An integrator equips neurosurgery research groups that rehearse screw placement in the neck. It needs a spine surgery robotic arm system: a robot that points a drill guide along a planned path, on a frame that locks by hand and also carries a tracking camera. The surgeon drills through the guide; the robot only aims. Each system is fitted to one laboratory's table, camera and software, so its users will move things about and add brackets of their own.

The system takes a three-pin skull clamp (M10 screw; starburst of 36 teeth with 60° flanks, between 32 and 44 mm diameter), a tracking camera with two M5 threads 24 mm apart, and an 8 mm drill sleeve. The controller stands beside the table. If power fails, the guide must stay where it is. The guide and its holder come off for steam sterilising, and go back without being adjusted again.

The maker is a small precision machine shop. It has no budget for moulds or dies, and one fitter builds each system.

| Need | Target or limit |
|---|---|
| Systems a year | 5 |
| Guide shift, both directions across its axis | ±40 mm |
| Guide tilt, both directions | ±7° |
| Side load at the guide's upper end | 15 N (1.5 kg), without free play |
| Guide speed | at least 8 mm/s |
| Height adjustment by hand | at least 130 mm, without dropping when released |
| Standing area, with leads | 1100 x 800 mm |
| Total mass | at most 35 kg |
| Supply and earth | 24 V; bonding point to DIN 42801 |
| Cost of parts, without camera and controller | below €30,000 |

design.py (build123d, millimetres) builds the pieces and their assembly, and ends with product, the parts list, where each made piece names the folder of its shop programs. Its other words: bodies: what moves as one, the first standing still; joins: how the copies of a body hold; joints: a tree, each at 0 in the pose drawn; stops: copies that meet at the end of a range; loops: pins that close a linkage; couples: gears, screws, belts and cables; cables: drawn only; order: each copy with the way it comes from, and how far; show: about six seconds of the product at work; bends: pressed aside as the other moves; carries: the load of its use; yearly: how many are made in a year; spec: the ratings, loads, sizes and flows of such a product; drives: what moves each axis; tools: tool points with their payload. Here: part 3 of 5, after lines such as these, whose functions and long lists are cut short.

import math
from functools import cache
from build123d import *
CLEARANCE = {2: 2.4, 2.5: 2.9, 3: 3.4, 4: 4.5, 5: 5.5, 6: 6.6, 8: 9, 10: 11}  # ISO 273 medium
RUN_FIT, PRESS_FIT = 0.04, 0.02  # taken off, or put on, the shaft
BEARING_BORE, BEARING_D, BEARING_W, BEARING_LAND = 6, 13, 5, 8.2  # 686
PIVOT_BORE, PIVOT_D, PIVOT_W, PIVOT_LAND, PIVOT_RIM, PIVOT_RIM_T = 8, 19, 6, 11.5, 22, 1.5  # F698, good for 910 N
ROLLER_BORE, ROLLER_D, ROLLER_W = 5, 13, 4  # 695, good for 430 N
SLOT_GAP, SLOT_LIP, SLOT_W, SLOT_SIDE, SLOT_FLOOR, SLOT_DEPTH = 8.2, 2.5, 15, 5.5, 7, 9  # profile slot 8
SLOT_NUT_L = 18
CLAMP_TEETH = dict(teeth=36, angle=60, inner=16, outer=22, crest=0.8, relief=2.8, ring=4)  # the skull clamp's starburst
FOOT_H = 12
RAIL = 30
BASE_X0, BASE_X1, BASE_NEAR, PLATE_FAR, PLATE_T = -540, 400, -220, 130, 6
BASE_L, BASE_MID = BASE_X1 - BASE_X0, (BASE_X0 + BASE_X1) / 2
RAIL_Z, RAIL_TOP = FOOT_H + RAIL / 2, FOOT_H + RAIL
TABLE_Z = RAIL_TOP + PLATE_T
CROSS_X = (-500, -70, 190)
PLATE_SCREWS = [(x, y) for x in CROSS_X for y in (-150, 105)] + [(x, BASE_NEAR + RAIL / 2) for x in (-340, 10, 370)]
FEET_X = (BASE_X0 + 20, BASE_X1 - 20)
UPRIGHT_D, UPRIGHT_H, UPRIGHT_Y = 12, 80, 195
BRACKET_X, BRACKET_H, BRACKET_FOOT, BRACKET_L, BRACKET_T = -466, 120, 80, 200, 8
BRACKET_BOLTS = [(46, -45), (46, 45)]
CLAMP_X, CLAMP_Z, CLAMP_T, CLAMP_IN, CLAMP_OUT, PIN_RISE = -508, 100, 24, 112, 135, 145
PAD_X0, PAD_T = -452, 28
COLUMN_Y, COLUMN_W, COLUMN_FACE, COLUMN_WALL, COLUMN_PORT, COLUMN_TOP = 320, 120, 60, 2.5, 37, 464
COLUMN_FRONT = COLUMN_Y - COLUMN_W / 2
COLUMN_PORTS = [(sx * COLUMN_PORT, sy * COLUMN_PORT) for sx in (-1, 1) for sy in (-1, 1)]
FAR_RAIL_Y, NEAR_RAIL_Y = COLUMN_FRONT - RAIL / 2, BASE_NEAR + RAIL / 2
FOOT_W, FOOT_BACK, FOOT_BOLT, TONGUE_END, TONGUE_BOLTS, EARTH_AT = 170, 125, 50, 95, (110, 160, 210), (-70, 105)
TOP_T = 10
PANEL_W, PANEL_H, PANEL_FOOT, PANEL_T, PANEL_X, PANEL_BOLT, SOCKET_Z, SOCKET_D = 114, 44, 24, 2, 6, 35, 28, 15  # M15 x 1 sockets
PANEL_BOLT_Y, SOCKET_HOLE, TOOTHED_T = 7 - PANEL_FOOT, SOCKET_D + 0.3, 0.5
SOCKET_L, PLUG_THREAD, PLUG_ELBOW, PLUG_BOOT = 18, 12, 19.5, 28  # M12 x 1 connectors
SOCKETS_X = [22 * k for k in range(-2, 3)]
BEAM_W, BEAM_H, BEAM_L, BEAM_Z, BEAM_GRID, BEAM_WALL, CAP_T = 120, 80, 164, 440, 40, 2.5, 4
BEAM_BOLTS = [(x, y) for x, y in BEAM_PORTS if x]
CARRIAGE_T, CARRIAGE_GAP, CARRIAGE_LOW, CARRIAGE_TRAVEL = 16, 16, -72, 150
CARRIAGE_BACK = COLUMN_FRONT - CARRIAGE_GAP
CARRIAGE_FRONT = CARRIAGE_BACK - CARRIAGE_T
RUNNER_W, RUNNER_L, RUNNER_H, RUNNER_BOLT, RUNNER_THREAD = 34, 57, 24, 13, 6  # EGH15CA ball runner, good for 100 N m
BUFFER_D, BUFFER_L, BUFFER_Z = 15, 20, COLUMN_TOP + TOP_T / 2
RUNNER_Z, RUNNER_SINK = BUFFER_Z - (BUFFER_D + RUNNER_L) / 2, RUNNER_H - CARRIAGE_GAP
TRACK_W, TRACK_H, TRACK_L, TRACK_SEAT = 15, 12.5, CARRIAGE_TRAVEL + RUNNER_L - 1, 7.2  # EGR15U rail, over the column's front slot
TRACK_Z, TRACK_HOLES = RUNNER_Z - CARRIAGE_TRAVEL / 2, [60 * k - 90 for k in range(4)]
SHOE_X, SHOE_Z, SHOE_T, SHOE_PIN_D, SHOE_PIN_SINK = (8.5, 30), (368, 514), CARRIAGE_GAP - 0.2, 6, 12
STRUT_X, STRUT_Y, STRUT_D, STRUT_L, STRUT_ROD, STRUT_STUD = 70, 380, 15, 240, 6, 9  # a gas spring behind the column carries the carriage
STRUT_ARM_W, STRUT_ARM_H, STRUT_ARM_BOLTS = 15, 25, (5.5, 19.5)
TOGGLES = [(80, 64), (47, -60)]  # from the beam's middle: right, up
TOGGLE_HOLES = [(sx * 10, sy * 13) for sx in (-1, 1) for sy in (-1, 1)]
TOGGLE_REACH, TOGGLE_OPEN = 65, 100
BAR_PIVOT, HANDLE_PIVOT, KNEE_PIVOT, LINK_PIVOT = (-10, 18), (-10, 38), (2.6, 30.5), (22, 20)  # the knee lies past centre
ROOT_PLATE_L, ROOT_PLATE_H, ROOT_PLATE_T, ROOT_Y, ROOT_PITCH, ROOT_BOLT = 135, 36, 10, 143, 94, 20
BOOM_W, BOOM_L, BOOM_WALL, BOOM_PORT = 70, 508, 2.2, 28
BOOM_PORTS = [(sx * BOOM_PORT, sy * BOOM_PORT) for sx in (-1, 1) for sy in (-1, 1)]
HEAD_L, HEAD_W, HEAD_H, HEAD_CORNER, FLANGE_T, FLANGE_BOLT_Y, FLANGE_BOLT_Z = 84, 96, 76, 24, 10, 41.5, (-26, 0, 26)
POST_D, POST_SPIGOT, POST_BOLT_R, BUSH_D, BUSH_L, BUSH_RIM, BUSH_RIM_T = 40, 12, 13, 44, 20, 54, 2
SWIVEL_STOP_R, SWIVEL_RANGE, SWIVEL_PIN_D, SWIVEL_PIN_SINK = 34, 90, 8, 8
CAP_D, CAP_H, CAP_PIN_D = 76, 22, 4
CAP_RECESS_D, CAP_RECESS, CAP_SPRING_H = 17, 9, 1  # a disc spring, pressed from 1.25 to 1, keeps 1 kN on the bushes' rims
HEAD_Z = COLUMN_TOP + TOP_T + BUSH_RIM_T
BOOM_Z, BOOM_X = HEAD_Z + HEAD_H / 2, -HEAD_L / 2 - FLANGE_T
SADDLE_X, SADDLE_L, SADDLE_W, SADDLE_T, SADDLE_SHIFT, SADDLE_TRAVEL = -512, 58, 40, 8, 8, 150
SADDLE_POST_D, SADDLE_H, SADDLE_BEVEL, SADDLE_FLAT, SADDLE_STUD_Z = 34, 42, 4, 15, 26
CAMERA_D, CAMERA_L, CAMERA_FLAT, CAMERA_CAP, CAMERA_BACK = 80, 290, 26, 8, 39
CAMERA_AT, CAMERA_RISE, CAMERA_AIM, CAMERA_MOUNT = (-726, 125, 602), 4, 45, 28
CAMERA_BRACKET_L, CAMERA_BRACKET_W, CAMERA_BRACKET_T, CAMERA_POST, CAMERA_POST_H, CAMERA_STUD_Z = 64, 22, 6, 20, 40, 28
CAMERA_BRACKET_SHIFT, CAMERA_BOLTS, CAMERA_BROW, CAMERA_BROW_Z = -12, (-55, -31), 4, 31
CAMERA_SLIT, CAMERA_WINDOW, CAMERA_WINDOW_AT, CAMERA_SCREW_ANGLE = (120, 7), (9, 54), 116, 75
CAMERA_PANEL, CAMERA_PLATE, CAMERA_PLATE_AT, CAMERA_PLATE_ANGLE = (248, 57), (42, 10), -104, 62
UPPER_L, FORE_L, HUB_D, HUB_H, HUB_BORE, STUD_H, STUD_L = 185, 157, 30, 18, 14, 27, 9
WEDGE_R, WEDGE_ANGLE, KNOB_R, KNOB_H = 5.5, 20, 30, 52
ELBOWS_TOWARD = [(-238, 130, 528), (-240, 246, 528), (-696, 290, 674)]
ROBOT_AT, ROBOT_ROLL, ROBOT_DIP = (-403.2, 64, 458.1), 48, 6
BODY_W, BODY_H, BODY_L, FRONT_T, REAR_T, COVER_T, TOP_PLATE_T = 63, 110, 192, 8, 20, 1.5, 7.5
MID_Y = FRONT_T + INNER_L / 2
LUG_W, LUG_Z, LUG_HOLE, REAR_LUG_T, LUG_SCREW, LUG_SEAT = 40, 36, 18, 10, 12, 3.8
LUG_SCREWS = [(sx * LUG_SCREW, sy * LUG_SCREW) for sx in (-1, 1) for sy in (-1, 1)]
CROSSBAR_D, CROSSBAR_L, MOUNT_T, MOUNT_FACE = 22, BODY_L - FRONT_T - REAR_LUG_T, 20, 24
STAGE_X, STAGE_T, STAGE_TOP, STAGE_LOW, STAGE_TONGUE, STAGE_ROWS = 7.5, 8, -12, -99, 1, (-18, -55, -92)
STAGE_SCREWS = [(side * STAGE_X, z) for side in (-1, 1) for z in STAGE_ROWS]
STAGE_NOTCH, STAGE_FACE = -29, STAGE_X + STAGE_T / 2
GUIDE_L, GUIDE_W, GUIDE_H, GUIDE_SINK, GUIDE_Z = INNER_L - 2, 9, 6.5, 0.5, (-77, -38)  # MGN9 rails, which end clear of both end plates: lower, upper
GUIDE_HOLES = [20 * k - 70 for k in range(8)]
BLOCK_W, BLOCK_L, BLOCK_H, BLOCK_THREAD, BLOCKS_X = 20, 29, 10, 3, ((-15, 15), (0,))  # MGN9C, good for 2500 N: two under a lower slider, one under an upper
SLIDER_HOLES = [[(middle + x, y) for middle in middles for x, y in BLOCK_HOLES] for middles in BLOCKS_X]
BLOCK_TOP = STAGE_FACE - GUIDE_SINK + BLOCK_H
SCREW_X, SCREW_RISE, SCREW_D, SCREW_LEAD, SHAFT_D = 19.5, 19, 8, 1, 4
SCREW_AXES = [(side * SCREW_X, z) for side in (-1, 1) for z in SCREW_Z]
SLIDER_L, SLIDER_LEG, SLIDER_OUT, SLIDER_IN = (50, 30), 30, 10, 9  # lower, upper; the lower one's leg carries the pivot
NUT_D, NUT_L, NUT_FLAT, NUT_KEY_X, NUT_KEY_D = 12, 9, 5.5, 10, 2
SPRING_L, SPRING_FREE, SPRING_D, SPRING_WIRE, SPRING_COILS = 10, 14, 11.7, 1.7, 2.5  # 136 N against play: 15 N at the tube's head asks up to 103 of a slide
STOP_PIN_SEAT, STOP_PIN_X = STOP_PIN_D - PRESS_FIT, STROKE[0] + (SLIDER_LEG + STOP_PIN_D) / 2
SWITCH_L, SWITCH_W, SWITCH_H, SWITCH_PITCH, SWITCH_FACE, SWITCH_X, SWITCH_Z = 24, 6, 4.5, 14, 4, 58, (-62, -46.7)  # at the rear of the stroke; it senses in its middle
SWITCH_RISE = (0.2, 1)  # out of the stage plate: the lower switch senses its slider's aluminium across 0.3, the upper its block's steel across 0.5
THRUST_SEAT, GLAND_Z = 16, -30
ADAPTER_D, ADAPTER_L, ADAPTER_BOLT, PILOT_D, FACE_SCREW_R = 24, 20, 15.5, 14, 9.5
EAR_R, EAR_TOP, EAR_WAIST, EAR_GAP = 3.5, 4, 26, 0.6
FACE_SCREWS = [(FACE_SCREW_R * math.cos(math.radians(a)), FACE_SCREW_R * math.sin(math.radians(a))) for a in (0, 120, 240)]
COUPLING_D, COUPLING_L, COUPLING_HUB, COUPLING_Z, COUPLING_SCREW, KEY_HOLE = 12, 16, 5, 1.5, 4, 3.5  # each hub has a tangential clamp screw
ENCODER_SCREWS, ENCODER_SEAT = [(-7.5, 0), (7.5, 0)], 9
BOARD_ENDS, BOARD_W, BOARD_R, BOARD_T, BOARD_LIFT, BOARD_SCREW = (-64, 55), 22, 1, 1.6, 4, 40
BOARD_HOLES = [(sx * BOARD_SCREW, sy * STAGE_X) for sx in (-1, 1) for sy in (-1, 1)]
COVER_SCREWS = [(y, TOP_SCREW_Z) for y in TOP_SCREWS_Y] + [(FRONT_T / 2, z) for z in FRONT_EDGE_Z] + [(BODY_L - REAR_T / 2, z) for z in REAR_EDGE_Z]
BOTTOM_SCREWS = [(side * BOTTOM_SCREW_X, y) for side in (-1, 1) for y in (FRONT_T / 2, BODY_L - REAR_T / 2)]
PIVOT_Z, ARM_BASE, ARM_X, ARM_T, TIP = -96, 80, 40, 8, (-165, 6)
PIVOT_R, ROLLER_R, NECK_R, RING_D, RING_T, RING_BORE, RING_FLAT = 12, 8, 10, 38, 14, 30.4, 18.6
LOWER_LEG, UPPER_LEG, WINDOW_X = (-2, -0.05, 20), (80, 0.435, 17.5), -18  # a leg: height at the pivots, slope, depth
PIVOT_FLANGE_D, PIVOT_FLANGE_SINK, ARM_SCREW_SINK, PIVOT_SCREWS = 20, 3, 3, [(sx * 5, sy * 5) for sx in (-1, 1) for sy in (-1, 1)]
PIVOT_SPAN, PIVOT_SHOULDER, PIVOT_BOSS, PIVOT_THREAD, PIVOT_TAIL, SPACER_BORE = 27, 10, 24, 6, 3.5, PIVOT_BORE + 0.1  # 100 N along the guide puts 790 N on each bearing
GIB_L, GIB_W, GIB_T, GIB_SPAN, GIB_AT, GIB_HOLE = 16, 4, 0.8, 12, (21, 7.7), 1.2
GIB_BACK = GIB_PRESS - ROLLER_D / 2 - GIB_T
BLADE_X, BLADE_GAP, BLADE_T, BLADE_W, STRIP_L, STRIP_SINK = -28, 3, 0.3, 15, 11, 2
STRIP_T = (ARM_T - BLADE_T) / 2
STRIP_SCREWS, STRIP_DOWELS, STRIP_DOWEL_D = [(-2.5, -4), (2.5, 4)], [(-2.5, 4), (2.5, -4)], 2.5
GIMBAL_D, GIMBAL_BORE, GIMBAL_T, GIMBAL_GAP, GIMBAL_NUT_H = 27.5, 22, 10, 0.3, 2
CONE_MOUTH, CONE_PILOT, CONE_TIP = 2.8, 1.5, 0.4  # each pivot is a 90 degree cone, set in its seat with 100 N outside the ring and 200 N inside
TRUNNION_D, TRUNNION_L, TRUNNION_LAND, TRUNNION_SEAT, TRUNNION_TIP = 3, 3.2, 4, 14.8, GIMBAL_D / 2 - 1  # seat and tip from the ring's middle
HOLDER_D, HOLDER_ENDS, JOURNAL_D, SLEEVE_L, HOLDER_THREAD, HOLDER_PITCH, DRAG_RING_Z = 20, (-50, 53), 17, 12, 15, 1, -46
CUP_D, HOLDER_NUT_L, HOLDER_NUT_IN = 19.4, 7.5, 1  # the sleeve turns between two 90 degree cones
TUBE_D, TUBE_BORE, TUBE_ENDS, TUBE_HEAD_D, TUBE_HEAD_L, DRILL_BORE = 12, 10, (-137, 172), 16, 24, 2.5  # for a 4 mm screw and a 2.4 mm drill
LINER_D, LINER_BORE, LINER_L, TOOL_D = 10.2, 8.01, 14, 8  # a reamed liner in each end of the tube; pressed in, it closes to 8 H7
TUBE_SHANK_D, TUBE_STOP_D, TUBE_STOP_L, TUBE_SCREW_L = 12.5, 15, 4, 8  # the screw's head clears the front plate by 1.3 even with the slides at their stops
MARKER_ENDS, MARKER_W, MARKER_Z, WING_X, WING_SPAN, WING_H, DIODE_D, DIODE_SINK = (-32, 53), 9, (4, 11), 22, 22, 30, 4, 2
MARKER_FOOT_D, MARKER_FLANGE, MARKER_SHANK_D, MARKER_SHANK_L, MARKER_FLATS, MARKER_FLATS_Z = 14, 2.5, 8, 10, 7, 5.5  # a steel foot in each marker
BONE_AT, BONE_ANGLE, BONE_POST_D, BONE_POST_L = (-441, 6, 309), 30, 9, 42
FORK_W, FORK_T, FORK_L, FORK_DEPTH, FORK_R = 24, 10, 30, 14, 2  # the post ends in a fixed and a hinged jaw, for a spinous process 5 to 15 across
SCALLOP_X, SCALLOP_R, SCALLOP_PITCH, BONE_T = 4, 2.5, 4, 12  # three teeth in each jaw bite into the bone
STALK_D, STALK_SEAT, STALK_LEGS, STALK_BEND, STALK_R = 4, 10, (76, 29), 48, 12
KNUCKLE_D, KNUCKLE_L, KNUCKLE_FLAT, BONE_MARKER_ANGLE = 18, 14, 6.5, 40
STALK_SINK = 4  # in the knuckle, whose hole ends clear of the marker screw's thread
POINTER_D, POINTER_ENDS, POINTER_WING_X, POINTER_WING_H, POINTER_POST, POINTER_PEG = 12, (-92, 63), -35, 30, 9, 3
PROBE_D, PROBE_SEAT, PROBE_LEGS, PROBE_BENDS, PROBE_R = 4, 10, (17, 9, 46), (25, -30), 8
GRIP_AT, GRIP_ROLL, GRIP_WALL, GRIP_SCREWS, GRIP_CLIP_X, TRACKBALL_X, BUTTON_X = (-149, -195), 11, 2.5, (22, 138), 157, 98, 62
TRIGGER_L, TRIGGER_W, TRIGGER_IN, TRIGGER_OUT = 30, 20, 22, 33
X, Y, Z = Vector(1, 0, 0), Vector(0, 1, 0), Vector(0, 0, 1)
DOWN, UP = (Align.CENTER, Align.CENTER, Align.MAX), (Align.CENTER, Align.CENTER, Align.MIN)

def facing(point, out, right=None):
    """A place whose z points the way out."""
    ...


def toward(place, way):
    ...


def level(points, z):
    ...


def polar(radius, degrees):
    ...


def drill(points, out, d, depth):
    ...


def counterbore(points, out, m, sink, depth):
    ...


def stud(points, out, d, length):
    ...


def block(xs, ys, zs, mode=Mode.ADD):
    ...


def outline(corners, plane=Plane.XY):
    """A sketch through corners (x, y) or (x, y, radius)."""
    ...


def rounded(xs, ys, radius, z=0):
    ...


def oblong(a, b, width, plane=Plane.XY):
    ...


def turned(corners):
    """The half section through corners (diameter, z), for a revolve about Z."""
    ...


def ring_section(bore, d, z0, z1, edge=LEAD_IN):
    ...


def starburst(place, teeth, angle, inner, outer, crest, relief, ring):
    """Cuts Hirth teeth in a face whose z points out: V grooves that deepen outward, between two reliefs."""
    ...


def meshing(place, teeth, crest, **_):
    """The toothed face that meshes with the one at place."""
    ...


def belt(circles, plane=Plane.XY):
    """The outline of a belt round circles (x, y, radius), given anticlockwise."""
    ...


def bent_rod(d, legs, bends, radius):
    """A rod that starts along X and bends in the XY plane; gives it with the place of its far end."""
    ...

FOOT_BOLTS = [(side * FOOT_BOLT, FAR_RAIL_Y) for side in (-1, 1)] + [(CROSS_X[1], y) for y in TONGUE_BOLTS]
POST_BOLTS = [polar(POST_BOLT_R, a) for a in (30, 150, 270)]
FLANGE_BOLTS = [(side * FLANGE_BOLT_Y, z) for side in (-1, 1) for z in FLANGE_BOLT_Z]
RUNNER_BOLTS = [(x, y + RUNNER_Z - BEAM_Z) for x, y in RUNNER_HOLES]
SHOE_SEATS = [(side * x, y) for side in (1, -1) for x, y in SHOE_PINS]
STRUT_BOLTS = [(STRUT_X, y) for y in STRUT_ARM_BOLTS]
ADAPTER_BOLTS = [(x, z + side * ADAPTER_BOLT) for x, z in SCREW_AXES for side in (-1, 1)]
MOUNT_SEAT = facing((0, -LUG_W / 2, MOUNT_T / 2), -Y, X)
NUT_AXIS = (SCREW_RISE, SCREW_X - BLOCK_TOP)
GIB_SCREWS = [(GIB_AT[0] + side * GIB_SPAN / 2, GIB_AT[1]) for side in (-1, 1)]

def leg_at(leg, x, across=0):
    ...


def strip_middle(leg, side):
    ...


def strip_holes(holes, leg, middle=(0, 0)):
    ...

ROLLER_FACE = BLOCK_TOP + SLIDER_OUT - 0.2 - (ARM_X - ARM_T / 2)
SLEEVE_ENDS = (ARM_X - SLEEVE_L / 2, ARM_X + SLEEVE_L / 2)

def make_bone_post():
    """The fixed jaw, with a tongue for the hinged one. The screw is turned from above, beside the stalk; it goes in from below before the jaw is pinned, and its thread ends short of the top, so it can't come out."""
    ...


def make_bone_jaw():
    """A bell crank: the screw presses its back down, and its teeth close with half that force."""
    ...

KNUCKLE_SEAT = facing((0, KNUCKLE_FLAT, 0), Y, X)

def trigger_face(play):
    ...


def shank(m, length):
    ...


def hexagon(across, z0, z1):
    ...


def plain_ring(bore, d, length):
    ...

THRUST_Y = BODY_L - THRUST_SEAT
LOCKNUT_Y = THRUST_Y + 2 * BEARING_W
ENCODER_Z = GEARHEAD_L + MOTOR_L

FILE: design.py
def home_switch():
    with BuildPart() as switch:
        block((-SWITCH_L / 2, SWITCH_L / 2), (-SWITCH_W / 2, SWITCH_W / 2), (0, SWITCH_H))
        counterbore([(side * SWITCH_PITCH / 2, 0, SWITCH_H) for side in (-1, 1)], Z, 2, 2.1, SWITCH_H)
        drill([(0, 0, SWITCH_H)], Z, SWITCH_FACE, 0.1)
    return switch.part


def drill_sleeve():
    with BuildPart() as sleeve:
        d, length = TOOL_D - 0.03, TUBE_ENDS[1] - TUBE_ENDS[0] - 1
        revolve(turned([(DRILL_BORE, -length), (5, -length), (d, 4 - length), (d, 0), (14, 0), (14, 4), (12, 5), (6, 5), (DRILL_BORE, 2)]), Axis.Z)
    return sleeve.part


def diode():
    with BuildPart() as can:
        revolve(turned([(0, -DIODE_SINK), (DIODE_D, -DIODE_SINK), (DIODE_D, 1, 1.4), (0, 1)]), Axis.Z)
    return can.part


def trackball():
    with BuildPart() as unit:
        stud([(0, 0, 6)], Z, 25, 22)
        with Locations((0, 0, 25)):
            Sphere(11)
    return unit.part


def trigger_switch():
    with BuildPart() as switch:
        extrude(trigger_face(0), TRIGGER_OUT - TRIGGER_IN)
        fillet(switch.faces().sort_by(Axis.Y)[0].edges(), 1.5)
    return switch.part


def push_button():
    with BuildPart() as button:
        revolve(turned([(0, 10), (12, 10), (12, 27.5), (15, 27.5), (15, 29), (10, 29), (10, 31, 1), (0, 31)]), Axis.Z)
    return button.part


def charging_coil():
    with BuildPart() as coil:
        stud([(GRIP_WALL, 0, 0)], X, 24, 1.2)
    return coil.part


def flat_unit(xs, wide, high):
    with BuildPart() as unit:
        extrude(rounded(xs, (-wide / 2, wide / 2), 2, -20), high)
    return unit.part


# ---------------------------------------------------------------- jointed arm
def ball_stud(end):
    with BuildPart() as ball:
        revolve(turned([*shank(8, STUD_L), (8, 3), (12, 3), (12, 9), (end["neck"], 11), (end["neck"], STUD_H), (0, STUD_H)]), Axis.Z)
        hexagon(14, 0, 6)
        with Locations((0, 0, STUD_H)):
            Sphere(end["ball"] / 2)
    return ball.part


def ball_socket(end):
    """The origin is the ball's centre, z runs to the elbow, and the slot on the +x side lets the stud tilt to a right angle."""
    lip, length = -0.3 * end["ball"], end["length"]
    with BuildPart() as socket:
        revolve(turned([(0, lip), (end["mouth"] - 5, lip), (end["mouth"], 0), (end["tail"], length - 4), (end["tube"] + 1.5, length), (0, length)]), Axis.Z)
        Sphere(end["ball"] / 2 + 0.02, mode=Mode.SUBTRACT)
        drill([(0, 0, length)], Z, end["rod"] + 0.2, length)
        drill([(0, 0, length)], Z, end["tube"], length - end["ball"])
        extrude(oblong((0, 2 * lip), (0, 0), end["neck"] + 1, Plane.YZ), end["mouth"], mode=Mode.SUBTRACT)
    return socket.part


def arm_link(end, length, side):
    """Tube and elbow hub. The origin is the middle of the elbow, x runs to the ball."""
    z = side * HUB_H / 2
    with BuildPart() as link:
        revolve(turned([(0, side * 0.02), (HUB_D - 1, side * 0.02), (HUB_D, side * 0.5), (HUB_D, side * HUB_H, 2), (0, side * HUB_H)]), Axis.Z)
        stud([(0, 0, z)], X, end["tube"], length - end["ball"])
        drill([(0, 0, 0)], -side * Z, HUB_BORE, HUB_H + side - 1)
        drill([(length, 0, z)], X, end["rod"] + 0.2, length)
    return link.part


def push_rod(end, length):
    r = end["rod"] / 2
    tip = WEDGE_R + r / math.cos(math.radians(WEDGE_ANGLE)) - r
    with BuildPart() as rod:
        revolve(turned([(0, tip), (2 * r, tip, r - 0.01), (2 * r, length - end["ball"] / 2), (0, length - end["ball"] / 2)]), Axis.Z)
    return rod.part


def wedge(side):
    """The cone that drives a push rod outward as the knob draws the two wedges together."""
    r = lambda z: 2 * (WEDGE_R + (z - HUB_H / 2) * math.tan(math.radians(WEDGE_ANGLE)))
    return [(HUB_BORE - 0.06, side * 0.8), (HUB_BORE - 0.06, side * 4), (r(5.5), side * 4), (r(5.5), side * 5.5), (r(13), side * 13)]


def elbow_bolt():
    with BuildPart() as bolt:
        revolve(turned([(0, 36), (8, 36), (8, -0.8), *wedge(-1), (HUB_BORE - 0.06, -15), (0, -15)]), Axis.Z)
    return bolt.part


def elbow_wedge():
    with BuildPart() as sleeve:
        revolve(turned([(8.06, 0.8), *wedge(1), (HUB_BORE - 0.06, HUB_H + 2), (8.06, HUB_H + 2)]), Axis.Z)
    return sleeve.part


def star_knob():
    with BuildPart() as knob:
        revolve(turned([(0, HUB_H + 2), (16, HUB_H + 2), (22, KNOB_H - 10), (24, KNOB_H, 3), (0, KNOB_H)]), Axis.Z)
        for angle in (0, 120, 240):
            extrude(belt([(0, 0, 10), (*polar(KNOB_R - 6, angle), 6)], Plane.XY.offset(KNOB_H - 11)), 10)
        drill([(0, 0, HUB_H + 2)], -Z, 8, 19)
        with Locations((0, 0, KNOB_H - 0.8)):  # the seam of its cap
            add(plain_ring(14, 15, 0.8), mode=Mode.SUBTRACT)
    return knob.part


def clamp_lever():
    """Adjustable lever with an M6 stud; z = 0 bears on the slider."""
    with BuildPart() as lever:
        revolve(turned([*shank(6, 50), (6, 0), (15, 0), (15, 4), (20, 4), (19, 30, 3), (0, 30)]), Axis.Z)
        extrude(outline([(4, 12), (16, 21, 12), (48, 31, 40), (68, 32), (70, 28, 1), (75, 29, 2), (74, 39, 3), (46, 38, 60), (0, 29.5)], Plane.XZ), 5.5, both=True)
    return lever.part


# ---------------------------------------------------------------- toggle clamp: x toward the handle, y off its base, z across
def rivets(points):
    for x, y in points:
        stud([(x, y, -5)], Z, 5, 10)
        for side in (-1, 1):
            stud([(x, y, side * 5.5)], side * Z, 7, 1.5)


def cheeks(corners):
    for side in (-1, 1):
        extrude(outline(corners, Plane.XY.offset(side * 4.3)), 1.2, both=True)


def toggle_base():
    with BuildPart() as base:
        block((-17, 17), (0, 2.5), (-18, 18))
        cheeks([(-16, 1), (17, 1), (28, 16, 4), (27, 25, 4), (14, 24, 3), (4, 14, 5), (-4, 23.5, 3), (-16, 23.5, 5)])
        cheeks([(21, 20), (27, 20), (27, 29.5), (21, 28.9)])  # the handle shuts on these lugs, with the knee past centre
        rivets([BAR_PIVOT, LINK_PIVOT])
        drill([(u, 2.5, v) for u, v in TOGGLE_HOLES], Y, CLEARANCE[4], 2.5)
    return base.part


SPINDLE_TIP = SHOE_T - CARRIAGE_GAP - CARRIAGE_T


def toggle_bar():
    with BuildPart() as bar:
        extrude(outline([(-82, 16, 2), (-18, 16), (-14, 12.5, 3), (-5, 13, 4), (-5, 43, 4), (-15, 43, 4), (-20, 29, 6), (-82, 28, 2)]), 3, both=True)
        stud([(-TOGGLE_REACH, SPINDLE_TIP + 5, 0)], Y, 6, 55)
        for y in (11, 28.5):
            stud([(-TOGGLE_REACH, y, 0)], Y, 14, 5)
        drill(level([BAR_PIVOT, HANDLE_PIVOT], 3), Z, 5.06, 6)
    return bar.part


def toggle_tip():
    with BuildPart() as tip:
        stud([(-TOGGLE_REACH, SPINDLE_TIP - 1, 0)], Y, 13, 12)  # the spindle's nuts set it to press with about 400 N
        drill([(-TOGGLE_REACH, SPINDLE_TIP + 5, 0)], -Y, 6, 8)
    return tip.part


def toggle_link():
    with BuildPart() as link:
        extrude(oblong(KNEE_PIVOT, LINK_PIVOT, 8.5), 3, both=True)
        drill(level([KNEE_PIVOT, LINK_PIVOT], 3), Z, 5.06, 6)
    return link.part


def toggle_handle():
    with BuildPart() as handle:
        cheeks([(-15, 32, 4), (1, 25.5, 4), (12, 28, 6), (42, 31), (42, 41), (8, 43), (-15, 43.5, 4)])
        block((36, 42), (31, 41), (-4, 4))
        block((40, 100), (32, 40), (-2.5, 2.5))
        rivets([HANDLE_PIVOT, KNEE_PIVOT])
    return handle.part


def toggle_grip():
    with BuildPart() as grip:
        revolve(outline([(50, 36), (50, 42.5, 1), (100, 45.5, 60), (118, 44.5, 6), (118, 36)]), Axis((0, 36, 0), X))
        block((40, 100), (32, 40), (-2.5, 2.5), Mode.SUBTRACT)
    return grip.part


# ---------------------------------------------------------------- tracking camera: x along it, z toward its mounting pad
CAMERA_FACE = Rot(90 + CAMERA_AIM + CAMERA_MOUNT, 0, 0) * Pos(0, 0, CAMERA_FLAT)


def camera_face(cut):
    with Locations(CAMERA_FACE):
        Box(2 * CAMERA_L, CAMERA_D, cut, align=UP, mode=Mode.SUBTRACT)


def camera_housing():
    half = CAMERA_L / 2 - CAMERA_CAP
    with BuildPart() as housing:
        stud([(-half, 0, 0)], X, CAMERA_D, 2 * half)
        camera_face(CAMERA_D)
        block((-80, -8), (-CAMERA_BRACKET_W, CAMERA_BRACKET_W), (CAMERA_BACK, CAMERA_D), Mode.SUBTRACT)
        drill([(CAMERA_BRACKET_SHIFT + x, 0, CAMERA_BACK) for x in CAMERA_BOLTS], Z, 5, 9)
        for x, size in ((0, CAMERA_SLIT), (-CAMERA_WINDOW_AT, CAMERA_WINDOW), (CAMERA_WINDOW_AT, CAMERA_WINDOW)):
            with Locations(CAMERA_FACE * Pos(x, 0, 0)):
                Box(*size, 2.5, align=DOWN, mode=Mode.SUBTRACT)
        with Locations(CAMERA_FACE):  # the face panel lies sunk in a border
            Box(*CAMERA_PANEL, 0.6, align=DOWN, mode=Mode.SUBTRACT)
        up, flank = (toward(CAMERA_FACE * Rot(-angle, 0, 0), Z) for angle in (CAMERA_SCREW_ANGLE, CAMERA_PLATE_ANGLE))
        with Locations(facing(X * CAMERA_PLATE_AT + flank * CAMERA_D / 2, flank, X)):  # the type plate's recess
            Box(*CAMERA_PLATE, 1, align=DOWN, mode=Mode.SUBTRACT)
        drill([X * (CAMERA_CAP / 2 - half) + up * CAMERA_D / 2], up, 3.5, 1.5)  # the sunk screw that holds the near cap
    return housing.part


def camera_cap(side):
    with BuildPart() as cap:
        x = side * (CAMERA_L / 2 - CAMERA_CAP)
        revolve(outline([(x, 0), (x, CAMERA_D / 2), (x + side * (CAMERA_CAP - 2), CAMERA_D / 2, 4), (x + side * CAMERA_CAP, 0)]), Axis.X)
        camera_face(CAMERA_D)
        if side < 0:  # status lamps
            drill([(CAMERA_FACE * Pos(-CAMERA_L / 2, 0, -depth)).position for depth in (7, 16, 25)], -X, 3.5, 3)
    return cap.part


def camera_window(size):
    with BuildPart() as window:
        Box(*size, 1.5, align=UP)
    return window.part


# ---------------------------------------------------------------- skull clamp: the origin is the middle of its mounting screw
CLAMP_SEAT = BRACKET_X - CLAMP_X
SKULL_HALF, ROCKER_SPAN, ROCKER_TIP = 63, 30, 59


def skull_clamp_frame():
    teeth = meshing(facing((CLAMP_SEAT, 0, 0), -X, Z), **CLAMP_TEETH)
    half = [(CLAMP_OUT, -26, 36), (CLAMP_OUT - 2, PIN_RISE), (CLAMP_IN + 3, PIN_RISE), (CLAMP_IN - 3, 20, 18)]
    with BuildPart() as frame:
        extrude(outline(half + [(-c[0], *c[1:]) for c in half[::-1]], Plane.YZ), CLAMP_T / 2, both=True)
        chamfer([edge for edge in frame.edges() if abs(edge.center().X) > 1 and edge.center().Z < PIN_RISE - 1], 2.5)
        for side in (-1, 1):
            stud([(0, side * (CLAMP_IN - 2), PIN_RISE)], side * Y, 32, CLAMP_OUT - CLAMP_IN + 4)
        block((CLAMP_T / 2 - 1, CLAMP_SEAT - 5), (-96, 96), (-16, 50))  # ratchet housing
        block((CLAMP_T / 2 + 5, CLAMP_SEAT - 11), (-96, -40), (-6, 30), Mode.SUBTRACT)
        stud([(-CLAMP_T / 2 - 14, 0, 0)], X, 2 * CLAMP_TEETH["outer"], teeth.position.X + CLAMP_T / 2 + 14)
        starburst(teeth, **CLAMP_TEETH)
        extrude(rounded((-CLAMP_T / 2 - 8, CLAMP_T / 2 - 8), (CLAMP_IN - 28, CLAMP_IN - 6), 3, 14), 30)  # the ratchet's release, with its plunger
        stud([(-CLAMP_T / 2 - 8, CLAMP_IN - 17, 36)], -X, 8, 5)
        drill([(-2, 52, 20)], Z, 8, 6)
        for y, z in ((-(CLAMP_IN + CLAMP_OUT) / 2, PIN_RISE - 50), ((CLAMP_IN + CLAMP_OUT) / 2, PIN_RISE - 26)):  # a screw head on each upright
            stud([(-CLAMP_T / 2, y, z)], -X, 12, 6)
            block((-CLAMP_T / 2 - 6, -CLAMP_T / 2 - 4), (y - 0.8, y + 0.8), (z - 6, z + 6), Mode.SUBTRACT)
        drill([(CLAMP_SEAT, 0, 0)], X, 10.2, 100)
        drill([(0, -CLAMP_OUT - 2, PIN_RISE)], -Y, 16, 40)
        drill([(0, CLAMP_OUT + 2, PIN_RISE)], Y, 14, 40)
    return frame.part


def skull_pin(z, tip, base):
    revolve(outline([(tip, z), (tip + math.copysign(14, tip), z + 2.5), (tip + math.copysign(14, tip), z + 5), (base, z + 5), (base, z)], Plane.YZ), Axis((0, 0, z), Y))


def torque_screw():
    with BuildPart() as screw:
        stud([(0, -90, PIN_RISE)], -Y, 16, 60)
        revolve(outline([(-148, PIN_RISE), (-148, PIN_RISE + 19, 2), (-164, PIN_RISE + 19, 2), (-164, PIN_RISE + 5), (-169, PIN_RISE + 4, 2), (-169, PIN_RISE)], Plane.YZ), Axis((0, 0, PIN_RISE), Y))
        skull_pin(PIN_RISE, -SKULL_HALF, -92)
        with Locations(facing((0, -164, PIN_RISE), Y)):  # the gap round its force gauge
            add(plain_ring(10, 13, 1.5), mode=Mode.SUBTRACT)
    return screw.part


def skull_rocker():
    with BuildPart() as rocker:
        half = [(80, ROCKER_SPAN + 8, 2), (90, ROCKER_SPAN + 8, 4), (CLAMP_IN - 2, 12, 8)]
        corners = [(y, PIN_RISE + z, r) for y, z, r in half] + [(y, PIN_RISE - z, r) for y, z, r in half[::-1]] + [(98, PIN_RISE, 30)]
        extrude(outline(corners, Plane.YZ), 7, both=True)
        stud([(0, CLAMP_IN - 4, PIN_RISE)], Y, 14, 32)
        stud([(0, CLAMP_OUT + 2, PIN_RISE)], Y, 42, 16)
        with Locations(facing((0, CLAMP_OUT + 8, PIN_RISE), Y)):  # the groove between its collar and its locking knob
            add(plain_ring(38, 44, 2), mode=Mode.SUBTRACT)
        for side in (-1, 1):
            skull_pin(PIN_RISE + side * ROCKER_SPAN, ROCKER_TIP, 88)
    return rocker.part


def clamp_screw():
    """z = 0 bears on the frame's boss, opposite the starburst."""
    with BuildPart() as screw:
        revolve(turned([*shank(10, 87), (10, 0), (26, 0), (26, 16), (60, 16, 4), (60, 40, 6), (0, 40)]), Axis.Z)
        drill([(*polar(37, a), 40) for a in range(0, 360, 60)], Z, 20, 24)
    return screw.part


def knurled_nut():
    with BuildPart() as nut:
        revolve(ring_section(10, 38, 0, 12, 1), Axis.Z)
    return nut.part


# ---------------------------------------------------------------- props
SKULL_CUT = -518
SKULL_ROWS = [(-589, 252, 266, 6), (-586, 232, 286, 24), (-576, 205, 309, 42), (-556, 176, 332, 58), (-535, 163, 341, 65), (-512, 160, 340, 66), (-492, 167, 331, 61), (-478, 186, 317, 51),
              (-469, 220, 298, 34), (-466, 246, 276, 14)]  # x, low, high, half width
UPPER_JAW = [(-505, 172), (-484, 161, 8), (-470, 170), (-452, 174), (-446, 188), (-413, 186, 10), (-391, 197), (-396, 205), (-430, 230), (-470, 244), (-505, 244)]
LOWER_JAW = [(-483, 257, 4), (-451, 267), (-422, 274, 10), (-391, 256), (-363, 235, 6), (-375, 221), (-391, 200), (-397, 208), (-428, 234), (-455, 236, 2), (-455, 250, 4), (-479, 249)]
SPINE_LINE = [(-470, 283), (-420, 279), (-360, 272), (-300, 270), (-180, 269), (-70, 262), (0, 226), (78, 174)]
VERTEBRAE = [(10, 16, 13)] * 7 + [(13, 22, 26)] * 6 + [(15.5, 26.5, 25)] * 6 + [(20, 33, 32)] * 5  # radius, pitch, spinous process
HIP_BONE = [(0, 213), (18, 237), (66, 246), (92, 225), (99, 189), (138, 168), (188, 160), (199, 138), (170, 114), (116, 93), (94, 76), (68, 112), (29, 106), (6, 147)]


def jaw(side_view, middle, arch, wall=0):
    with BuildPart() as bone:
        with BuildSketch(Plane.YZ.offset(-530)), Locations((0, middle)):
            Ellipse(*arch)
            if wall:
                Ellipse(arch[0] - wall, arch[1] - 2 * wall, mode=Mode.SUBTRACT)
        extrude(amount=180)
        extrude(outline(side_view, Plane.XZ), 70, both=True, mode=Mode.INTERSECT)
    return bone.part


def spine_model():
    line = Edge.make_spline([Vector(x, 0, z) for x, z in SPINE_LINE])
    with BuildPart() as skull:
        for x, low, high, half in SKULL_ROWS:
            with BuildSketch(Plane.YZ.offset(x)), Locations((0, (low + high) / 2)):
                Ellipse(half, (high - low) / 2)
        loft()
        add([jaw(UPPER_JAW, 250, (50, 94)), jaw(LOWER_JAW, 276, (56, 80), 11)])
        drill([(-479, side * 28, 150) for side in (-1, 1)], -Z, 32, 42)  # orbits
        for side in (-1, 1):  # temples
            drill([(-462, side * 80, 213)], side * Y, 34, 39)
        drill([(-444, 0, 160)], -Z, 20, 45)  # nose
        with BuildSketch(Plane.YZ.offset(SKULL_CUT)), Locations((0, 250)):  # the seam of its cap
            Ellipse(80, 110)
            Ellipse(62, 87, mode=Mode.SUBTRACT)
        extrude(amount=1, mode=Mode.SUBTRACT)
    with BuildPart() as model:
        add(skull.part)
        run, bones = 0, []
        for radius, pitch, process in VERTEBRAE:
            along = min((run + pitch / 2) / line.length, 1)
            place = Plane(line @ along, x_dir=line % along, z_dir=(line % along).cross(Y))
            rod = lambda r, length, at, way: Solid.make_cylinder(r, length, Plane(at, z_dir=way))
            bones += [place * part for part in (
                rod(radius, 0.74 * pitch, (-0.37 * pitch, 0, 0), X), rod(0.8 * radius, 0.6 * pitch, (0.25 * pitch, 0, 0), X), rod(0.72 * radius, 0.62 * pitch, (-0.26 * pitch, 0, 1.15 * radius), X),
                rod(0.27 * radius, 4.2 * radius, (0, -2.1 * radius, 1.2 * radius), Y), Solid.make_cone(0.26 * pitch, 0.14 * pitch, process + 6, Plane((0.03 * pitch, 0, 1.5 * radius), z_dir=(0.6, 0, 1))))]
            run += pitch
        add(bones)
        for side in (-1, 1):
            with BuildSketch(Plane((46, side * 104, 0), x_dir=(0.93, -side * 0.37, 0), z_dir=(-side * 0.37, -0.93, 0))):
                with BuildLine():
                    Spline(*HIP_BONE, periodic=True)
                make_face()
                with Locations((150, 131)):
                    Ellipse(22, 11, rotation=25, mode=Mode.SUBTRACT)
                with Locations((108, 131)):
                    Circle(14, mode=Mode.SUBTRACT)
            extrude(amount=8, both=True)
        extrude(outline([(66, 160, 6), (125, 176, 20), (196, 160, 2), (150, 206, 40), (92, 222, 12)], Plane.XZ), 34, both=True)  # sacrum
        stud([(108, -80, 204)], Y, 30, 160)
        stud([(136, -68, 96)], Y, 16, 136)
        with Locations(BONE * Pos(0, 0, -2)):
            Box(FORK_W + 14, FORK_T + 5, BONE_POST_L, align=UP, mode=Mode.SUBTRACT)
        with Locations(BONE * Pos(0, 0, FORK_DEPTH - 2)):
            Box(BONE_T, 12, 30, align=DOWN)  # the second vertebra's process
        add([BONE * make_bone_post(), BONE * make_bone_jaw()], mode=Mode.SUBTRACT)  # the dents of the teeth
        drill([(GUIDE * Pos(0, 0, TUBE_ENDS[0])).position], -toward(GUIDE, Z), TUBE_D + 3, 40)
        drill([(CLAMP_X, -SKULL_HALF, CLAMP_Z + PIN_RISE)], Y, 1.6, 10)  # the pins' dents
        drill([(CLAMP_X, ROCKER_TIP, CLAMP_Z + PIN_RISE + side * ROCKER_SPAN) for side in (-1, 1)], -Y, 1.6, 10)
    return model.part


def table_pad():
    with BuildPart() as pad:
        extrude(rounded((PAD_X0, BASE_X1), (BASE_NEAR, PLATE_FAR), 14), PAD_T)
        fillet(pad.edges().group_by(Axis.Z)[-1], 10)
        block((PAD_X0, BRACKET_X + BRACKET_FOOT + 2), (-BRACKET_L / 2 - 2, BRACKET_L / 2 + 2), (0, BRACKET_T + 12), Mode.SUBTRACT)
    return pad.part


# ================================================================ where things stand
SIDES = (-1, 1)  # the rigid arm's side, toward the patient, then the flexible arm's
FLIP = Rot(180, 0, 0)


def over(place, points, out=Z):
    """Places at points of a piece, with z the way out."""
    return [place * facing(p, out) for p in points]


def spot(place, point=(0, 0, 0)):
    return (place * Pos(point)).position


COLUMN = Pos(0, COLUMN_Y, 0)
TOP = COLUMN * Pos(0, 0, COLUMN_TOP)
HEAD_AT = COLUMN * Pos(0, 0, HEAD_Z)
CAP_SEAT = HEAD_AT * Pos(0, 0, HEAD_H + BUSH_RIM_T + CAP_H - CAP_RECESS)
FLANGE = facing((BOOM_X, COLUMN_Y, BOOM_Z), X, Y)
SADDLE = Pos(SADDLE_X, COLUMN_Y, BOOM_Z + BOOM_W / 2)
PANEL = COLUMN * Pos(PANEL_X, FOOT_BACK, FOOT_H)
CARRIAGE = facing((0, CARRIAGE_BACK, BEAM_Z), -Y, X)
BEAM = CARRIAGE * Pos(0, 0, CARRIAGE_T)
ROOT_PLATE = facing((-BEAM_W / 2, ROOT_Y, BEAM_Z - BEAM_GRID / 2), -X, Y)
TOGGLE = [facing((x, CARRIAGE_FRONT, BEAM_Z + z), -Z, X) for x, z in TOGGLES]
TRACK = facing((0, COLUMN_FRONT, TRACK_Z), -Y, X)
SHOES = [CARRIAGE * Pos(0, 0, SHOE_T / 2 - CARRIAGE_GAP) * Rot(0, angle, 0) for angle in (0, 180)]
SOCKETS = over(PANEL, [(x, 0, SOCKET_Z) for x in SOCKETS_X], Y)
PLUGS = [facing(spot(socket, (0, 0, -SOCKET_L)), -Y, Z) for socket in SOCKETS]
BRACKET = Pos(BRACKET_X, 0, TABLE_Z)
CLAMP = Pos(CLAMP_X, 0, CLAMP_Z)
CAMERA = facing(CAMERA_AT, Z, Y) * Rot(0, -CAMERA_RISE, 0) * Rot(-CAMERA_MOUNT, 0, 0)
CAMERA_BRACKET = CAMERA * Pos(CAMERA_BRACKET_SHIFT, 0, CAMERA_BACK)

ROBOT = Pos(ROBOT_AT) * Rot(0, -ROBOT_ROLL, 0) * Rot(-ROBOT_DIP, 0, 0)
ACROSS, REARWARD, UPWARD = (toward(ROBOT, way) for way in (X, Y, Z))
FRONT = ROBOT * facing((0, FRONT_T, 0), -Y, X)
REAR = ROBOT * facing((0, BODY_L, 0), -Y, X)
MOUNTS = [ROBOT * facing((0, FRONT_T, LUG_Z), Y, X), ROBOT * facing((0, BODY_L - REAR_LUG_T, LUG_Z), -Y, X)]
STAGES = [ROBOT * facing((0, MID_Y, 0), side * X, side * Y) for side in SIDES]
GUIDES = [stage * Pos(0, z, STAGE_FACE - GUIDE_SINK) for stage in STAGES for z in GUIDE_Z]  # the four drives: lower and upper of each side
SLIDERS = [guide * Pos(0, 0, BLOCK_H) for guide in GUIDES]
NUTS = [slider * facing((0, *NUT_AXIS), X, Z) * Rot(0, 0, 180) for slider in SLIDERS]
SCREWS = [ROBOT * facing((x, 0, z), Y, (-x, 0, 0)) for x, z in SCREW_AXES]
MOTORS = [screw * Pos(0, 0, BODY_L + ADAPTER_L) for screw in SCREWS]
SWITCHES = [stage * Pos(side * SWITCH_X, z, STAGE_FACE + rise - SWITCH_H) for side, stage in zip(SIDES, STAGES) for z, rise in zip(SWITCH_Z, SWITCH_RISE)]
BOARD = ROBOT * facing((0, MID_Y, STAGE_NOTCH + BOARD_LIFT), Z, Y)
PIVOTS = [stage * Pos(0, PIVOT_Z, BLOCK_TOP + SLIDER_OUT) for stage in STAGES]
ROLLERS = [stage * Pos(0, PIVOT_Z + ARM_BASE, ARM_X - ARM_T / 2) for stage in STAGES]
ARMS = [ROBOT * facing((side * ARM_X, MID_Y, PIVOT_Z), X, Y) for side in SIDES]
RINGS = [arm * Pos(*TIP, 0) for arm in ARMS]
GUIDE = RINGS[0] * Pos(0, 0, ARM_X)
STRIPS = {leg: [ARMS[1] * facing((*strip_middle(leg, side), BLADE_T / 2), Z, -side * X) for side in SIDES] for leg in (LOWER_LEG, UPPER_LEG)}
THRUST_BEARINGS = [screw * Pos(0, 0, y) for y in (THRUST_Y, THRUST_Y + BEARING_W) for screw in SCREWS]
FLOATING_BEARINGS = [screw * Pos(0, 0, FRONT_T - BEARING_W) for screw in SCREWS]
PIVOT_BEARINGS = [place for pivot in PIVOTS for place in (pivot, pivot * Pos(0, 0, -PIVOT_SPAN) * FLIP)]

BONE = facing(BONE_AT, Vector(polar(1, 180 - BONE_ANGLE)).rotate(Axis.X, 90), Y)
STALK = facing(spot(BONE, (0, 0, BONE_POST_L - STALK_SEAT)), -Y, toward(BONE, Z))
KNUCKLE = facing(spot(STALK * bent_rod(STALK_D, STALK_LEGS, [STALK_BEND], STALK_R)[1], (KNUCKLE_D / 2 - STALK_SINK, 0, 0)), -Y, X) * Rot(0, 0, BONE_MARKER_ANGLE)
MARKERS = [MOUNTS[0] * MOUNT_SEAT, KNUCKLE * KNUCKLE_SEAT]
GRIP = facing((*GRIP_AT, TABLE_Z + PAD_T + 28.2), Z, Y) * Rot(-GRIP_ROLL, 0, 0)
POINTER = GRIP * facing((GRIP_CLIP_X, 0, 0), Z, -Y)
PROBE = POINTER * facing((POINTER_ENDS[0] + PROBE_SEAT, 0, 0), Y, -X)

ROOT_STUDS = [ROOT_PLATE * Pos(side * ROOT_PITCH / 2, 0, ROOT_PLATE_T) for side in SIDES] + [SADDLE * facing((-SADDLE_FLAT, 0, SADDLE_STUD_Z), -X)]
WRIST_STUDS = [mount * facing((MOUNT_FACE, 0, MOUNT_T / 2), X) for mount in MOUNTS] + [CAMERA_BRACKET * facing((0, 0, CAMERA_STUD_Z), X)]


def fold_arm(root, wrist, hint, knob_side):
    """The places of a jointed arm's two links, between its ball studs, with the elbow toward hint."""
    start, end = spot(root, (0, 0, STUD_H)), spot(wrist, (0, 0, STUD_H))
    chord = end - start
    skew = HUB_H / chord.length
    normal = chord.cross(Vector(hint) - start).normalized()
    axis = normal * math.copysign(math.sqrt(1 - skew**2), normal.dot(knob_side)) + chord.normalized() * skew
    start, end = start + axis * HUB_H / 2, end - axis * HUB_H / 2
    span, way = (end - start).length, (end - start).normalized()
    along = (span**2 + UPPER_L**2 - FORE_L**2) / (2 * span)
    aside = axis.cross(way)
    elbow = start + way * along + aside * math.copysign(math.sqrt(UPPER_L**2 - along**2), aside.dot(Vector(hint) - start))
    return facing(elbow, axis, start - elbow), facing(elbow, axis, end - elbow)


def socket_on(link, ball):
    """Turned so that its slot takes the stud."""
    way, neck = -toward(link, X), -toward(ball, Z)
    return facing(spot(ball, (0, 0, STUD_H)), way, neck - way * neck.dot(way))


UPPER_LINKS, FORE_LINKS = zip(*map(fold_arm, ROOT_STUDS, WRIST_STUDS, ELBOWS_TOWARD, (-Y, -Y, Z)))
FRAME_SEATS = [facing((x, y + side * RAIL / 2, RAIL_Z), side * Y) for side, y in zip(SIDES, (NEAR_RAIL_Y, FAR_RAIL_Y)) for x in CROSS_X]
PLATE_NUTS = [facing((x, y, RAIL_TOP), Z, Y if x in CROSS_X else X) for x, y in PLATE_SCREWS]
FEET = [facing((x, y, FOOT_H), -Z, X) for x in FEET_X for y in (NEAR_RAIL_Y, FAR_RAIL_Y)]
FOOT_NUTS = [facing((x, y, FOOT_H), -Z, X if y == FAR_RAIL_Y else Y) for x, y in FOOT_BOLTS]
UPRIGHT = facing((CROSS_X[-1], UPRIGHT_Y, RAIL_TOP), Z, Y)
ROOT_NUTS = [ROOT_PLATE * Pos(side * ROOT_BOLT, 0, 0) for side in SIDES]
STOPS = [facing((0, COLUMN_FRONT, RUNNER_Z - (RUNNER_L + BUFFER_D) / 2 - CARRIAGE_TRAVEL), -Y, Z), SADDLE * Pos(-SLOT_NUT_L, 0, 0), SADDLE * Pos(SADDLE_TRAVEL + SLOT_NUT_L, 0, 0)]
OUTER_APEX, INNER_APEX = (GIMBAL_D - CONE_MOUTH) / 2, (HOLDER_D - CONE_MOUTH) / 2
PANEL_BOLTS = [(side * PANEL_BOLT, PANEL_BOLT_Y) for side in SIDES]

PLACES = {
    "Long rail": [facing((BASE_MID, y, RAIL_Z), X, -Z) for y in (NEAR_RAIL_Y, FAR_RAIL_Y)],
    "Cross rail": [facing((x, (NEAR_RAIL_Y + FAR_RAIL_Y) / 2, RAIL_Z), Y, X) for x in CROSS_X],

    "Frame washer": FRAME_SEATS,
    "Frame screw": [place * Pos(0, 0, 2) for place in FRAME_SEATS],
    "Plate nut": PLATE_NUTS,
    "Base plate": [Pos(0, 0, RAIL_TOP)],
    "Plate screw": [nut * Pos(0, 0, PLATE_T) for nut in PLATE_NUTS],
    "Foot nut": FEET + FOOT_NUTS,
    "Rubber foot": FEET,
    "Upright nut": [UPRIGHT],
    "Upright pin": [UPRIGHT],
    "Angle bracket": [BRACKET],
    "Bracket screw": over(BRACKET, level(BRACKET_BOLTS, -PLATE_T), -Z),
    "Bracket washer": over(BRACKET, level(BRACKET_BOLTS, BRACKET_T)),
    "Bracket nut": over(BRACKET, level(BRACKET_BOLTS, BRACKET_T + 1.6)),
    "Skull clamp": [CLAMP],
    "Torque screw": [CLAMP],
    "Pin rocker": [CLAMP],
    "Clamp screw": [CLAMP * facing((-CLAMP_T / 2 - 14, 0, 0), -X)],
    "Clamp nut": [CLAMP * facing((CLAMP_SEAT + BRACKET_T, 0, 0), X)],
    "Column foot": [COLUMN],
    "Foot screw": [nut * Pos(0, 0, FOOT_H) for nut in FOOT_NUTS],
    "Column": [COLUMN * Pos(0, 0, FOOT_H)],
    "Column screw": over(COLUMN, level(COLUMN_PORTS, 0), -Z) + over(TOP, level(COLUMN_PORTS, TOP_T)),
    "Socket panel": [PANEL],
    "Panel washer": over(PANEL, level(PANEL_BOLTS, PANEL_T)),
    "Panel screw": over(PANEL, level(PANEL_BOLTS, PANEL_T + TOOTHED_T)),
    "Camera socket": SOCKETS[:1],
    "Robot socket": SOCKETS[1:2],
    "Marker socket": SOCKETS[2:3],
    "Vertebra socket": SOCKETS[3:4],
    "Pointer socket": SOCKETS[4:],
    "Socket washer": [socket * FLIP * Pos(0, 0, PANEL_T) for socket in SOCKETS],
    "Socket nut": [socket * FLIP * Pos(0, 0, PANEL_T + TOOTHED_T) for socket in SOCKETS],
    "Camera plug": PLUGS[:1],
    "Robot plug": PLUGS[1:2],
    "Marker plug": PLUGS[2:3],
    "Vertebra plug": PLUGS[3:4],
    "Pointer plug": PLUGS[4:],
    "Earth pin": [COLUMN * Pos(*EARTH_AT, FOOT_H)],
    "Stop nut": STOPS,
    "Stop screw": [stop * Pos(0, 0, 6 - SLOT_DEPTH) for stop in STOPS[1:]],
    "Track": [TRACK],
    "Track nut": [TRACK * Pos(0, y, 0) * Rot(0, 0, 90) for y in TRACK_HOLES],
    "Track screw": [TRACK * Pos(0, y, TRACK_SEAT) for y in TRACK_HOLES],
    "Buffer": [facing((0, COLUMN_FRONT, BUFFER_Z), -Y), STOPS[0]],
    "Column top": [TOP],
    "Pivot post": [TOP * Pos(0, 0, TOP_T)],
    "Post screw": over(TOP, level(POST_BOLTS, 0), -Z),
    "Swivel pin": [TOP * Pos(SWIVEL_STOP_R, 0, TOP_T - SWIVEL_PIN_SINK)],
    "Cap pin": [HEAD_AT * Pos(POST_BOLT_R, 0, HEAD_H - 5)],
    "Pivot cap": [HEAD_AT * Pos(0, 0, HEAD_H + BUSH_RIM_T)],
    "Cap spring": [CAP_SEAT],
    "Cap screw": [CAP_SEAT * Pos(0, 0, CAP_SPRING_H)],
    "Boom head": [HEAD_AT],
    "Pivot bush": [HEAD_AT, HEAD_AT * Pos(0, 0, HEAD_H) * FLIP],
    "Boom flange": [FLANGE],
    "Flange screw": over(FLANGE, level(FLANGE_BOLTS, 0), -Z),
    "Boom": [FLANGE * FLIP],
    "Boom screw": over(FLANGE, level(BOOM_PORTS, FLANGE_T)),
    "Camera slider": [SADDLE],
    "Slider nut": [SADDLE],
    "Clamp lever": [SADDLE * Pos(0, 0, SADDLE_H)],
    "Camera bracket": [CAMERA_BRACKET],
    "Camera screw": over(CAMERA_BRACKET, [(x, 0, CAMERA_BRACKET_T) for x in CAMERA_BOLTS]),
    "Camera housing": [CAMERA],
    "Camera near cap": [CAMERA],
    "Camera far cap": [CAMERA],
    "Camera slit": [CAMERA * CAMERA_FACE * Pos(0, 0, -2.5)],
    "Camera window": [CAMERA * CAMERA_FACE * Pos(side * CAMERA_WINDOW_AT, 0, -2.5) for side in SIDES],
    "Carriage": [CARRIAGE],
    "Runner": [TRACK * Pos(0, RUNNER_Z - TRACK_Z, 0)],
    "Runner screw": over(CARRIAGE, level(RUNNER_BOLTS, CARRIAGE_T - 3)),
    "Shoe pin": over(CARRIAGE, level(SHOE_SEATS, SHOE_PIN_SINK), -Z),
    "Brake shoe": SHOES,
    "Strut arm": [CARRIAGE * Pos(STRUT_X, STRUT_ARM_H / 2, 0)],
    "Strut screw": over(CARRIAGE, level(STRUT_BOLTS, CARRIAGE_T - 5.5)),
    "Strut cylinder": [Pos(STRUT_X, STRUT_Y, BEAM_Z)],
    "Strut rod": [Pos(STRUT_X, STRUT_Y, FOOT_H)],
    "Beam": [BEAM],
    "Beam screw": over(CARRIAGE, level(BEAM_BOLTS, 0), -Z),
    "Narrow cap": [BEAM * Pos(0, 0, BEAM_L)],
    "Wide cap": [BEAM * Pos(0, 0, BEAM_L)],
    "Root plate": [ROOT_PLATE],
    "Root nut": ROOT_NUTS,
    "Root screw": [nut * Pos(0, 0, ROOT_PLATE_T - 6) for nut in ROOT_NUTS],
    "Toggle base": TOGGLE,
    "Toggle bar": TOGGLE,
    "Toggle tip": TOGGLE,
    "Toggle link": TOGGLE,
    "Toggle handle": TOGGLE,
    "Toggle grip": TOGGLE,
    "Toggle screw": [toggle * facing((u, 2.5, v), Y) for toggle in TOGGLE for u, v in TOGGLE_HOLES],
    "Root ball": ROOT_STUDS,
    "Root socket": list(map(socket_on, UPPER_LINKS, ROOT_STUDS)),
    "Upper link": UPPER_LINKS,
    "Upper push rod": [link * facing((0, 0, -HUB_H / 2), X) for link in UPPER_LINKS],
    "Fore link": FORE_LINKS,
    "Fore push rod": [link * facing((0, 0, HUB_H / 2), X) for link in FORE_LINKS],
    "Wrist socket": list(map(socket_on, FORE_LINKS, WRIST_STUDS)),
    "Wrist ball": WRIST_STUDS,
    "Elbow bolt": UPPER_LINKS,
    "Elbow wedge": FORE_LINKS,
    "Star knob": [facing(link.position, toward(link, Z), Z.cross(toward(link, Z))) for link in FORE_LINKS],
    "Front plate": [FRONT],
    "Rear plate": [REAR],
    "Stage plate": [stage * Pos(0, 0, STAGE_FACE - STAGE_T) for stage in STAGES],
    "Front screw": over(FRONT, level(STAGE_SCREWS, FRONT_T - 3.2)),
    "Rear screw": over(REAR, level(STAGE_SCREWS, 10), -Z),
    "Crossbar": [MOUNTS[0] * Pos(0, 0, 0.5)],
    "Arm mount": MOUNTS,
    "Lug screw": [place for mount in MOUNTS for place in over(mount, level(LUG_SCREWS, -LUG_SEAT), -Z)],
    "Top plate": [ROBOT * Pos(0, MID_Y, 0)],
    "Side cover": [ROBOT * facing((x, 0, 0), X, Y) for x in (-BODY_W / 2 - COVER_T, BODY_W / 2)],
    "Bottom cover": [ROBOT * Pos(0, 0, -BODY_H - COVER_T)],
    "Cover screw": [ROBOT * facing((side * (BODY_W / 2 + COVER_T), y, z), side * X) for side in SIDES for y, z in COVER_SCREWS],
    "Bottom screw": over(ROBOT, level(BOTTOM_SCREWS, -BODY_H - COVER_T), -Z),
    "Guide rail": GUIDES[::2],
    "Guide block": [guide * Pos(x, 0, 0) for guide in GUIDES[::2] for x in BLOCKS_X[0]],
    "Upper rail": GUIDES[1::2],
    "Upper block": GUIDES[1::2],
    "Rail screw": [guide * Pos(x, 0, GUIDE_H - 3.5) for guide in GUIDES for x in GUIDE_HOLES],
    "Stop pin": [stage * Pos(side * STOP_PIN_X, STAGE_ROWS[-1], STAGE_FACE - STAGE_T) for stage in STAGES for side in SIDES],
    "Home switch": SWITCHES,
    "Switch screw": [switch * Pos(side * SWITCH_PITCH / 2, 0, SWITCH_H - 2.1) for switch in SWITCHES for side in SIDES],
    "Lower slider": SLIDERS[::2],
    "Upper slider": SLIDERS[1::2],
    "Slider screw": [place for k, slider in enumerate(SLIDERS) for place in over(slider, level(SLIDER_HOLES[k % 2], SLIDER_OUT - 4.5))],
    "Roller gib": [slider * facing((GIB_BACK, *GIB_AT), X, Y) for slider in SLIDERS[1::2]],
    "Gib screw": [slider * facing((GIB_BACK + GIB_HOLE / 2, y, z), -X) for slider in SLIDERS[1::2] for y, z in GIB_SCREWS],
    "Drive nut": [nut * Pos(0, 0, -SPRING_L / 2 - NUT_L) for nut in NUTS],
    "Preload nut": [nut * Pos(0, 0, SPRING_L / 2) for nut in NUTS],
    "Nut spring": [nut * Pos(0, 0, -SPRING_L / 2) for nut in NUTS],
    "Nut key": [slider * Pos(NUT_KEY_X, SCREW_RISE - NUT_FLAT - NUT_KEY_D / 2, 0.5 - SLIDER_IN) for slider in SLIDERS],
    "Lead screw": SCREWS,
    "Thrust inner ring": THRUST_BEARINGS,
    "Thrust outer ring": THRUST_BEARINGS,
    "Bearing inner ring": FLOATING_BEARINGS,
    "Bearing outer ring": FLOATING_BEARINGS,
    "Locknut": [screw * Pos(0, 0, LOCKNUT_Y) for screw in SCREWS],
    "Coupling": [screw * Pos(0, 0, BODY_L + COUPLING_Z) for screw in SCREWS],
    "Motor adapter": [screw * Pos(0, 0, BODY_L) for screw in SCREWS],
    "Adapter screw": over(REAR, level(ADAPTER_BOLTS, -EAR_TOP), -Z),
    "Face screw": [place for motor_at in MOTORS for place in over(motor_at, level(FACE_SCREWS, 3 - ADAPTER_L), -Z)],
    "Gearhead": MOTORS,
    "Motor": MOTORS,
    "Motor shaft": MOTORS,
    "Box encoder": [facing(motor_at.position, REARWARD, -ACROSS) for motor_at in MOTORS[::2]],
    "Round encoder": MOTORS[1::2],
    "Encoder screw": [motor_at * Pos(x, y, ENCODER_Z + ENCODER_SEAT) for motor_at in MOTORS for x, y in ENCODER_SCREWS],
    "Connector board": [BOARD],
    "Board spacer": over(BOARD, level(BOARD_HOLES, -BOARD_LIFT)),
    "Board screw": over(BOARD, level(BOARD_HOLES, BOARD_T)),
    "Cable gland": over(REAR, [(0, GLAND_Z, 0)], -Z),
    "Lead grommet": [REAR],
    "Pivot pin": PIVOTS,
    "Pivot inner ring": [place * FLIP for place in PIVOT_BEARINGS],
    "Pivot outer ring": PIVOT_BEARINGS,
    "Pivot spacer": [pivot * Pos(0, 0, PIVOT_W - PIVOT_SPAN) for pivot in PIVOTS],
    "Pivot nut": PIVOT_BEARINGS[1::2],
    "Pivot screw": [stage * Pos(x, PIVOT_Z + y, ARM_X + ARM_T / 2 - ARM_SCREW_SINK) for stage in STAGES for x, y in PIVOT_SCREWS],
    "Roller pin": ROLLERS,
    "Roller": [roller * Pos(0, 0, ROLLER_FACE - ROLLER_W) for roller in ROLLERS],
    "Roller screw": [roller * Pos(0, 0, ARM_T - ARM_SCREW_SINK) for roller in ROLLERS],
    "Rigid arm": ARMS[:1],
    "Flexible arm root": ARMS[1:],
    "Flexible arm": ARMS[1:],
    "Lower blade": [ARMS[1] * Pos(*leg_at(LOWER_LEG, BLADE_X), -BLADE_T / 2)],
    "Upper blade": [ARMS[1] * Pos(*leg_at(UPPER_LEG, BLADE_X), -BLADE_T / 2)],
    "Lower strip": STRIPS[LOWER_LEG],
    "Upper strip": STRIPS[UPPER_LEG],
    "Blade screw": [STRIPS[leg][k] * Pos(x, y, STRIP_T - STRIP_SINK) for k in (0, 1) for leg in STRIPS for x, y in strip_holes(STRIP_SCREWS, leg)],
    "Blade dowel": [STRIPS[leg][k] * Pos(x, y, -(ARM_T + BLADE_T) / 2) for k in (0, 1) for leg in STRIPS for x, y in strip_holes(STRIP_DOWELS, leg)],
    "Gimbal ring": RINGS,
    "Trunnion": [ring * facing(X * TRUNNION_SEAT, X) for ring in RINGS],
    "Gimbal screw": [ring * facing(-X * OUTER_APEX, -X) for ring in RINGS],
    "Gimbal nut": [ring * facing(-X * (RING_FLAT + k * GIMBAL_NUT_H), -X, Z) for ring in RINGS for k in (0, 1)],
    "Ring screw": [ring * facing(side * Y * INNER_APEX, side * Y) for ring in RINGS for side in SIDES],
    "Guide holder": [GUIDE],
    "Gimbal sleeve": RINGS[1:],
    "Holder nut": [GUIDE * Pos(0, 0, SLEEVE_ENDS[1] - HOLDER_NUT_IN)],
    "Drag ring": [GUIDE * Pos(0, 0, DRAG_RING_Z)],
    "Guide tube": [GUIDE],
    "Tube stop": [GUIDE * Pos(0, 0, HOLDER_ENDS[1])],
    "Tube screw": [GUIDE * facing(((TUBE_D - RUN_FIT) / 2 + TUBE_SCREW_L, 0, 0), X)],
    "Tube head": [GUIDE * Pos(0, 0, TUBE_ENDS[1])],
    "Tube liner": [GUIDE * facing((0, 0, z), side * Z) for side, z in zip(SIDES, TUBE_ENDS)],
    "Drill sleeve": [GUIDE * Pos(0, 0, TUBE_ENDS[1])],
    "Marker": MARKERS,
    "Marker foot": MARKERS,
    "Marker screw": [marker * Pos(0, 0, MARKER_SHANK_L) for marker in MARKERS],
